Subject: Sample vial for light-sensitive water and soil

Hello,

We supply sampling kits to laboratories that test water and soil for volatile compounds. We need our own screw-neck sample vial, 2,000,000 a year. Many of the compounds break down in light, and any trapped air spoils the result. Crews fill the vial to the brim, cap it, turn it over to look for a bubble, and send it chilled to the laboratory.

We buy caps and septa separately, so the neck must suit 24-400 caps: thread crests 23.47 to 23.88 mm, roots 21.34 to 21.74 mm, pitch 3.175 mm, single start, right hand, and at least 10.2 mm clear below the rim. The septum is a silicone disc faced with PTFE, 22 mm across and 3.2 mm thick. Caps get tightened by hand, at worst to 1.5 N m. Our soil corer, 15 mm across, must pass through the mouth.

The vial goes into racks and sampler trays with round pockets of 28.5 to 30 mm. The sampler's needle is set for a rim 95 mm above the tray floor.

We need at least 38 mL at the brim. An empty vial should weigh no more than 30 g, because freight is a large part of our cost. Crews fill vials on tailgates, so an open vial must stand on a 10 degree slope, even when empty.

No more than 10% of light between 290 and 450 nm may get through the wall, yet the user must be able to see the level and any bubble. The vial must neither take up the sample nor add to it. Before use it may be rinsed with methanol, ethanol or bleach, autoclaved open at 121 °C, or stored empty at -20 °C.

Most vials are used once, so we are aiming at 30 US cents each, without cap.

Regards,
Purchasing, field sampling kits

**Design reasoning**

**What the neighbours settle, and what they leave open**

The cap fixes the outside of the neck, the sampler fixes the height at 95 mm, and the smallest pocket caps the body at 28.5 mm. The material, body diameter, wall, mouth, shoulder and base are still open. The load cases are a 1.5 N m twist between the cap and the hand on the body, standing empty on a 10 degree slope, and heating to 121 °C with the mouth open.

**1. A wall that stops violet light but shows a bubble**

- A plastic bottle is light and cheap, but volatile compounds soak into and through it. That rules it out.
- Clear glass in an opaque sleeve keeps out the light but hides the bubble, and it adds a second piece.
- Amber glass absorbs the short wavelengths and passes orange light, so the level stays visible.

The vial is therefore one piece of amber glass, specified as borosilicate of the first hydrolytic class. That class gives up very little to water and suits the rinses and the autoclave.

**2. Tube or moulded bottle**

A moulded bottle has a less even wall than drawn tube, so it has to be thicker on average. At a 2 mm wall this body would hold about 37 mL and weigh more than 36 g, which misses both limits. Drawn tube arrives with an even wall and a finished diameter, so only the two ends need forming. The 30 cent aim leaves no room for handwork, so a machine forms both ends and rolls the thread between dies.

**3. Body diameter and wall**

- The body is 27.5 mm across. This leaves 1 mm of play in a 28.5 mm pocket, or 0.5 mm a side.
- A 25 mm tube with the same wall would hold only about 35 mL at this height.
- The wall is 1.2 mm. At 1.8 mm, the extra 46 mm² of section over about 77 mm of height adds 46 × 77 × 0.0024 = 8.5 g, which takes the vial past 33 g.

The result is 42.6 mL at the brim and 40 mL at the foot of the neck. The glass volume is about 10.6 cm³, and 10.6 × 2.4 g/cm³ gives about 25 g.

**4. A mouth that passes the corer and still seals**

The neck is 21.54 mm across at the thread roots, the middle of the cap's band. The bore and the sealing face share what lies inside that.

- The bore is 17 mm, which gives the 15 mm corer 2 mm of play.
- The neck wall is then (21.54 - 17) / 2 = 2.27 mm.
- Both rim edges are rounded to 0.5 mm, which leaves a flat land 1.27 mm wide for the septum.
- An 18 mm bore would cut the land to 0.77 mm, for play that the corer does not need.

The land runs from 18.0 to 20.54 mm in diameter, so the 22 mm septum covers all of it. It is the only sealing face; the thread only pulls the cap down.

**5. A thread that glass can take**

The thread is one rounded bead with a crest diameter of 23.7 mm, a pitch of 3.175 mm and a right-hand lead. The crest radius is 0.7 mm and the root radii are 0.5 mm, because hot glass will not fill sharp corners and cold glass cracks from them.

- The bead runs 1.75 turns at full height. Every side of the neck has at least one crest and most of it has two, so the cap is held all round.
- Both ends fade into the neck, so there is no blunt end to chip or to catch the cap.
- The lead angle at mid-bead is atan(3.175 / (π × 22.6)) = 2.6 degrees. That is shallow enough for friction to hold the cap.
- Once the septum touches the land, an eighth of a turn squeezes it by 3.175 / 8 = 0.4 mm, about 12% of its thickness. The silicone then acts as the spring of the joint.

**6. Room under the cap, and a shoulder that lets air out**

The neck is 11.5 mm high. Its 2 mm hollow radius into the shoulder takes up 0.93 mm, so 10.57 mm stays straight below the rim, against the 10.2 mm that the cap needs. The skirt therefore does not land before the septum seals.

The shoulder slopes at 40 degrees outside and about 37 degrees inside. A flat shoulder would hold air beneath it during filling; the slope leads bubbles up to the bore. A 6 mm outside radius joins it to the wall.

The shoulder just below the neck is the weakest section in twist. It is about 1.3 mm thick at a mean radius of 11 mm, so the shear stress is 1500 / (2π × 11² × 1.3) = 1.5 MPa. A common working limit for annealed glass is about 7 MPa.

**7. A base that does not rock**

The base is closed in the flame, which leaves a scar at its centre. On a flat base the vial could rock on that scar. The centre is therefore pushed up 0.8 mm inside a standing ring.

The heel radius decides how far out the ring reaches. At 4 mm, the ring's outer edge is 13.75 - 4 = 9.75 mm from the axis. The empty vial's centre of mass is about 48 mm up, so it tips at atan(9.75 / 48) = 11.5 degrees. A 6 mm heel, with a narrower push-up to make room for it, would bring the edge in to 7.75 mm and the tipping angle down to about 9 degrees, which fails. The inside heel radius is 2.8 mm about the same centre, so the wall stays 1.2 mm round the corner.

**How the glass is worked**

At two million a year, a rotary flame machine with geared neck tools is justified.

1. Buy drawn amber tube, 27.5 mm outside with a 1.2 mm wall.
2. Heat the end and roll in the shoulder. This needs a round shape and generous radii.
3. Roll the neck between thread dies round a plug. The plug keeps the bore smooth, and the gathered glass gives the thicker neck and fills the bead.
4. Tool the rim flat and fire-polish its edges.
5. Part the vial from the tube in the flame, close the base and push it up.
6. Anneal. The 2.27 mm neck meets a 1.2 mm body, so the forming stress there has to be relieved.
7. Gauge the thread, and inspect the land for chips and the glass for strain.

Nothing is bought in besides the tube. Caps and septa are the customer's.

**From lehr to sampler**

1. There is nothing to assemble. Wash and dry the vials if ordered so, and pack them upright in divided trays. Each tray is to be printed with the instruction "Chill full vials in melting ice only, never against frozen cold packs", and with a request to copy it into every kit, because the crew may never see the tray.
2. The packer or user puts the septum in the cap with its PTFE face towards the sample.
3. The user fills the vial until the water domes over the rim, then screws on the cap.
4. The full vial travels to the laboratory in ice that is already melting.

**Check against the brief**

- 24-400 neck: met. Crests 23.7 mm, roots 21.54 mm, pitch 3.175 mm, single start, right hand, 10.57 mm clear.
- Corer: met, 17 mm bore for 15 mm.
- Pockets: met, 27.5 mm in 28.5 mm at the tightest.
- Rim height: met, 95 mm.
- Capacity: met, 42.6 mL at the brim.
- Mass: met, about 25 g.
- Slope: met, about 11.5 degrees when empty and open. The margin is small.
- Cap torque of 1.5 N m: to be tested. The twist stress is low, but local contact on the bead is not worked out.
- Seal without air: to be tested with the customer's caps and septa, also after chilling, because the water shrinks more than the glass and a bubble could form.
- Light: to be tested, through both the 1.2 mm body wall and the base, which is slightly thinner where it slopes. The amber glass leaves the level and bubbles visible.
- Sample purity, rinses, autoclave and cold storage: to be tested. The choice of glass serves them.
- 30 cents: not costed. Tube, forming, annealing and inspection have to be priced before release. The single piece, the drawn tube and the die-rolled neck serve it.

A trade-off I accept: the vial is slender and belongs in a rack when full. A hazard stays open: it is not a pressure vessel, so it must never be frozen full or heated with the cap on. A full vial that freezes against a cold pack on its way to the laboratory can crack and cut whoever unpacks it. Full vials must therefore be chilled only with melting ice, which stays at 0 °C and cannot freeze the water. The kits are the customer's, so the instruction is to be printed on every tray of vials, for the packer to copy into each kit; the trays and their print are not in the model yet. The risk remains wherever the copy is left out, or a crew uses a frozen cold pack all the same. The buyer must be asked to put the instruction in every kit, to keep frozen packs out of the kits and to warn against heating capped vials.

design.py (build123d, millimetres) builds the pieces and their assembly, and ends with product, the parts list, where each made piece names the folder of its shop programs. Its other words: order: each copy with the way it comes from, and how far; yearly: how many are made in a year; spec: the ratings, loads, sizes and flows of such a product.

FILE: design.py
from math import radians, sin, tan

from build123d import *


# Body, of drawn tube; it goes into the racks and sampler trays for 28 mm vials
BODY_D = 27.5
HEIGHT = 95
WALL = 1.2
HEEL_R = 4
SHOULDER_R = 6
SHOULDER_SLOPE = 40

# The base is pushed up inside a standing ring
PUSH_UP_D = 16
PUSH_UP = 0.8
CROWN_D = 7
BASE_R = 10

# Neck finish GPI 24-400; the flat of the rim is the land on which the cap's septum seals
NECK_D = 21.54  # 24-400: 21.34 to 21.74
NECK_H = 11.5  # 24-400: 10.2 clear for the cap's skirt
NECK_R = 2
BORE_D = 17
RIM_R = 0.5

# Its thread: one round right-hand bead, 8 to the inch, rolled between dies
THREAD_D = 23.7  # 24-400: 23.47 to 23.88
PITCH = 3.175
FLANK = 30
CREST_R = 0.7
ROOT_R = 0.5
FOOT_W, FOOT_DEPTH = 3, 0.1  # where the bead blends into the neck
THREAD_S = 1.4  # rim to the top of the bead at its upper end
THREAD_END = 135  # degrees from +X to its lower end
TURNS = 1.75
RUN_OUT_R, RUN_OUT = 6, 60  # both ends fade into the neck

NECK_Z = HEIGHT - NECK_H
SHOULDER_Z = NECK_Z - (BODY_D - NECK_D) / 2 * tan(radians(SHOULDER_SLOPE))
SHOULDER_IN_Z = SHOULDER_Z - WALL * tan(radians(45 - SHOULDER_SLOPE / 2))
APEX_R = THREAD_D / 2 + CREST_R / sin(radians(FLANK)) - CREST_R  # where the flanks would meet
BEAD_W = (2 * APEX_R - NECK_D) * tan(radians(FLANK))
THREAD_L = TURNS * PITCH
THREAD_TOP = HEIGHT - THREAD_S
THREAD_BOTTOM = THREAD_TOP - THREAD_L - BEAD_W
LAND = ((NECK_D + BORE_D) / 4, HEIGHT)

# Half sections from the axis to the rim: (radius, height, corner radius)
OUTSIDE = [
    (0, PUSH_UP),
    (CROWN_D / 2, PUSH_UP, BASE_R),
    (PUSH_UP_D / 2, 0, BASE_R),
    (BODY_D / 2, 0, HEEL_R),
    (BODY_D / 2, SHOULDER_Z, SHOULDER_R),
    (NECK_D / 2, NECK_Z, NECK_R),
    (NECK_D / 2, HEIGHT, RIM_R),
]
INSIDE = [
    (0, PUSH_UP + WALL),
    (CROWN_D / 2, PUSH_UP + WALL, BASE_R),
    (PUSH_UP_D / 2, WALL, BASE_R),
    (BODY_D / 2 - WALL, WALL, HEEL_R - WALL),
    (BODY_D / 2 - WALL, SHOULDER_IN_Z, SHOULDER_R - WALL),
    (BORE_D / 2, NECK_Z, NECK_R + WALL),
    (BORE_D / 2, HEIGHT, RIM_R),
]


def thread_bead():
    """The thread, rising from its lower end on the X axis."""
    root, foot = NECK_D / 2, NECK_D / 2 - FOOT_DEPTH
    with BuildPart() as bead:
        with BuildSketch(Plane.XZ) as section:
            with BuildLine():
                flanks = FilletPolyline(
                    (foot, -FOOT_W / 2), (root, -BEAD_W / 2), (APEX_R, 0), (root, BEAD_W / 2), (foot, FOOT_W / 2),
                    radius=[ROOT_R, CREST_R, ROOT_R],
                )
                Line(flanks @ 0, flanks @ 1)
            make_face()
        run_out = revolve(axis=Axis((THREAD_D / 2 - RUN_OUT_R, 0, 0), (0, 0, -1)), revolution_arc=RUN_OUT)
        with BuildLine() as helix:
            Helix(PITCH, THREAD_L, root)
        sweep(Plane.XZ * section.sketch_local, helix.line, is_frenet=True)
        add(Pos(Z=THREAD_L) * Rot(Z=360 * TURNS) * Rot(X=180) * run_out)
    return bead.part


def make_vial():
    corners = OUTSIDE + INSIDE[::-1]
    bead = thread_bead()
    with BuildPart() as vial:
        with BuildSketch(Plane.XZ):
            with BuildLine():
                FilletPolyline([c[:2] for c in corners], radius=[c[2] for c in corners[1:-1]])
                Line(INSIDE[0], OUTSIDE[0])
            make_face()
        revolve(axis=Axis.Z)
        with Locations((0, 0, THREAD_BOTTOM + BEAD_W / 2)):
            add(bead, rotation=(0, 0, THREAD_END))
    return vial.part


if __name__ == "__main__":
    assembly = Compound(children=[
        Location((0, 0, 0)) * make_vial(),  # Vial-1
    ])

GRAMS = 25  # in amber borosilicate of 2.4 g/cm3
BRIM_ML = 42.6  # the nominal 40 mL reach the foot of the neck
EMPTY_N, FULL_N = GRAMS / 100, (GRAMS + BRIM_ML) / 100
SNUG, TIGHT = 495, 540  # degrees of a separately sold cap; the last eighth turn squeezes its septum 0.4
SEAL = ["squeeze of the cap's septum on the land", "friction of the cap's thread on the bead"]


def act(name, mate, by, curve):
    """What a hand does with the vial, held by its straight wall."""
    return {"act": name, "mate": mate, "from": curve[0][0], "to": curve[-1][0], "grip": "Vial-1",
            "at": [BODY_D / 2, 0, HEIGHT / 2], "by": by, "curve": curve, "source": "worked"}


product = {
    "name": "Amber glass sample vial, 40 mL, 24-400 neck",
    "yearly": 2000000,
    "pieces": {
        "Vial": {
            "folder": "vial",
            "material": "amber glass",  # amber borosilicate of the first hydrolytic class
            "finish": "amber glass",
            "threads": [{"male": True, "d": THREAD_D, "pitch": PITCH,
                         "from": [0, 0, THREAD_TOP], "to": [0, 0, THREAD_BOTTOM]}],
        },
    },
    "order": [{"put": ["Vial-1"]}],
    "spec": {
        "size": [BODY_D, BODY_D, HEIGHT],
        "grams": GRAMS,
        "mates": [["Vial-1", "24-400 neck"]],
        "wetted": ["Vial-1"],
        "meets": ["water", "methanol", "ethanol", "bleach", "autoclave"],
        "range_c": [-20, 121],  # the glass alone: not frozen full, not heated shut
        # In the cap acts this hand holds the vial while the other turns the cap
        # Tilting and inverting have only water as their mate; their curves give the weight held (N) against the angle
        "acts": [
            act("lift", "bench", ["weight"], [[0, EMPTY_N], [50, EMPTY_N]]),
            act("screw cap off", "24-400 cap", SEAL, [[0, 300], [TIGHT - SNUG, 30], [TIGHT, 20]]),
            act("tilt and fill", "water tap", ["weight of glass and water"], [[0, EMPTY_N], [45, FULL_N]]),
            act("screw cap on", "24-400 cap", SEAL, [[0, 20], [SNUG, 30], [TIGHT, 600]]),
            act("invert to look for a bubble", "water sample", ["weight of glass and water"], [[0, FULL_N], [180, FULL_N]]),
            act("set down", "bench", ["weight of glass and water"], [[0, -FULL_N], [50, -FULL_N]]),
        ],
    },
}
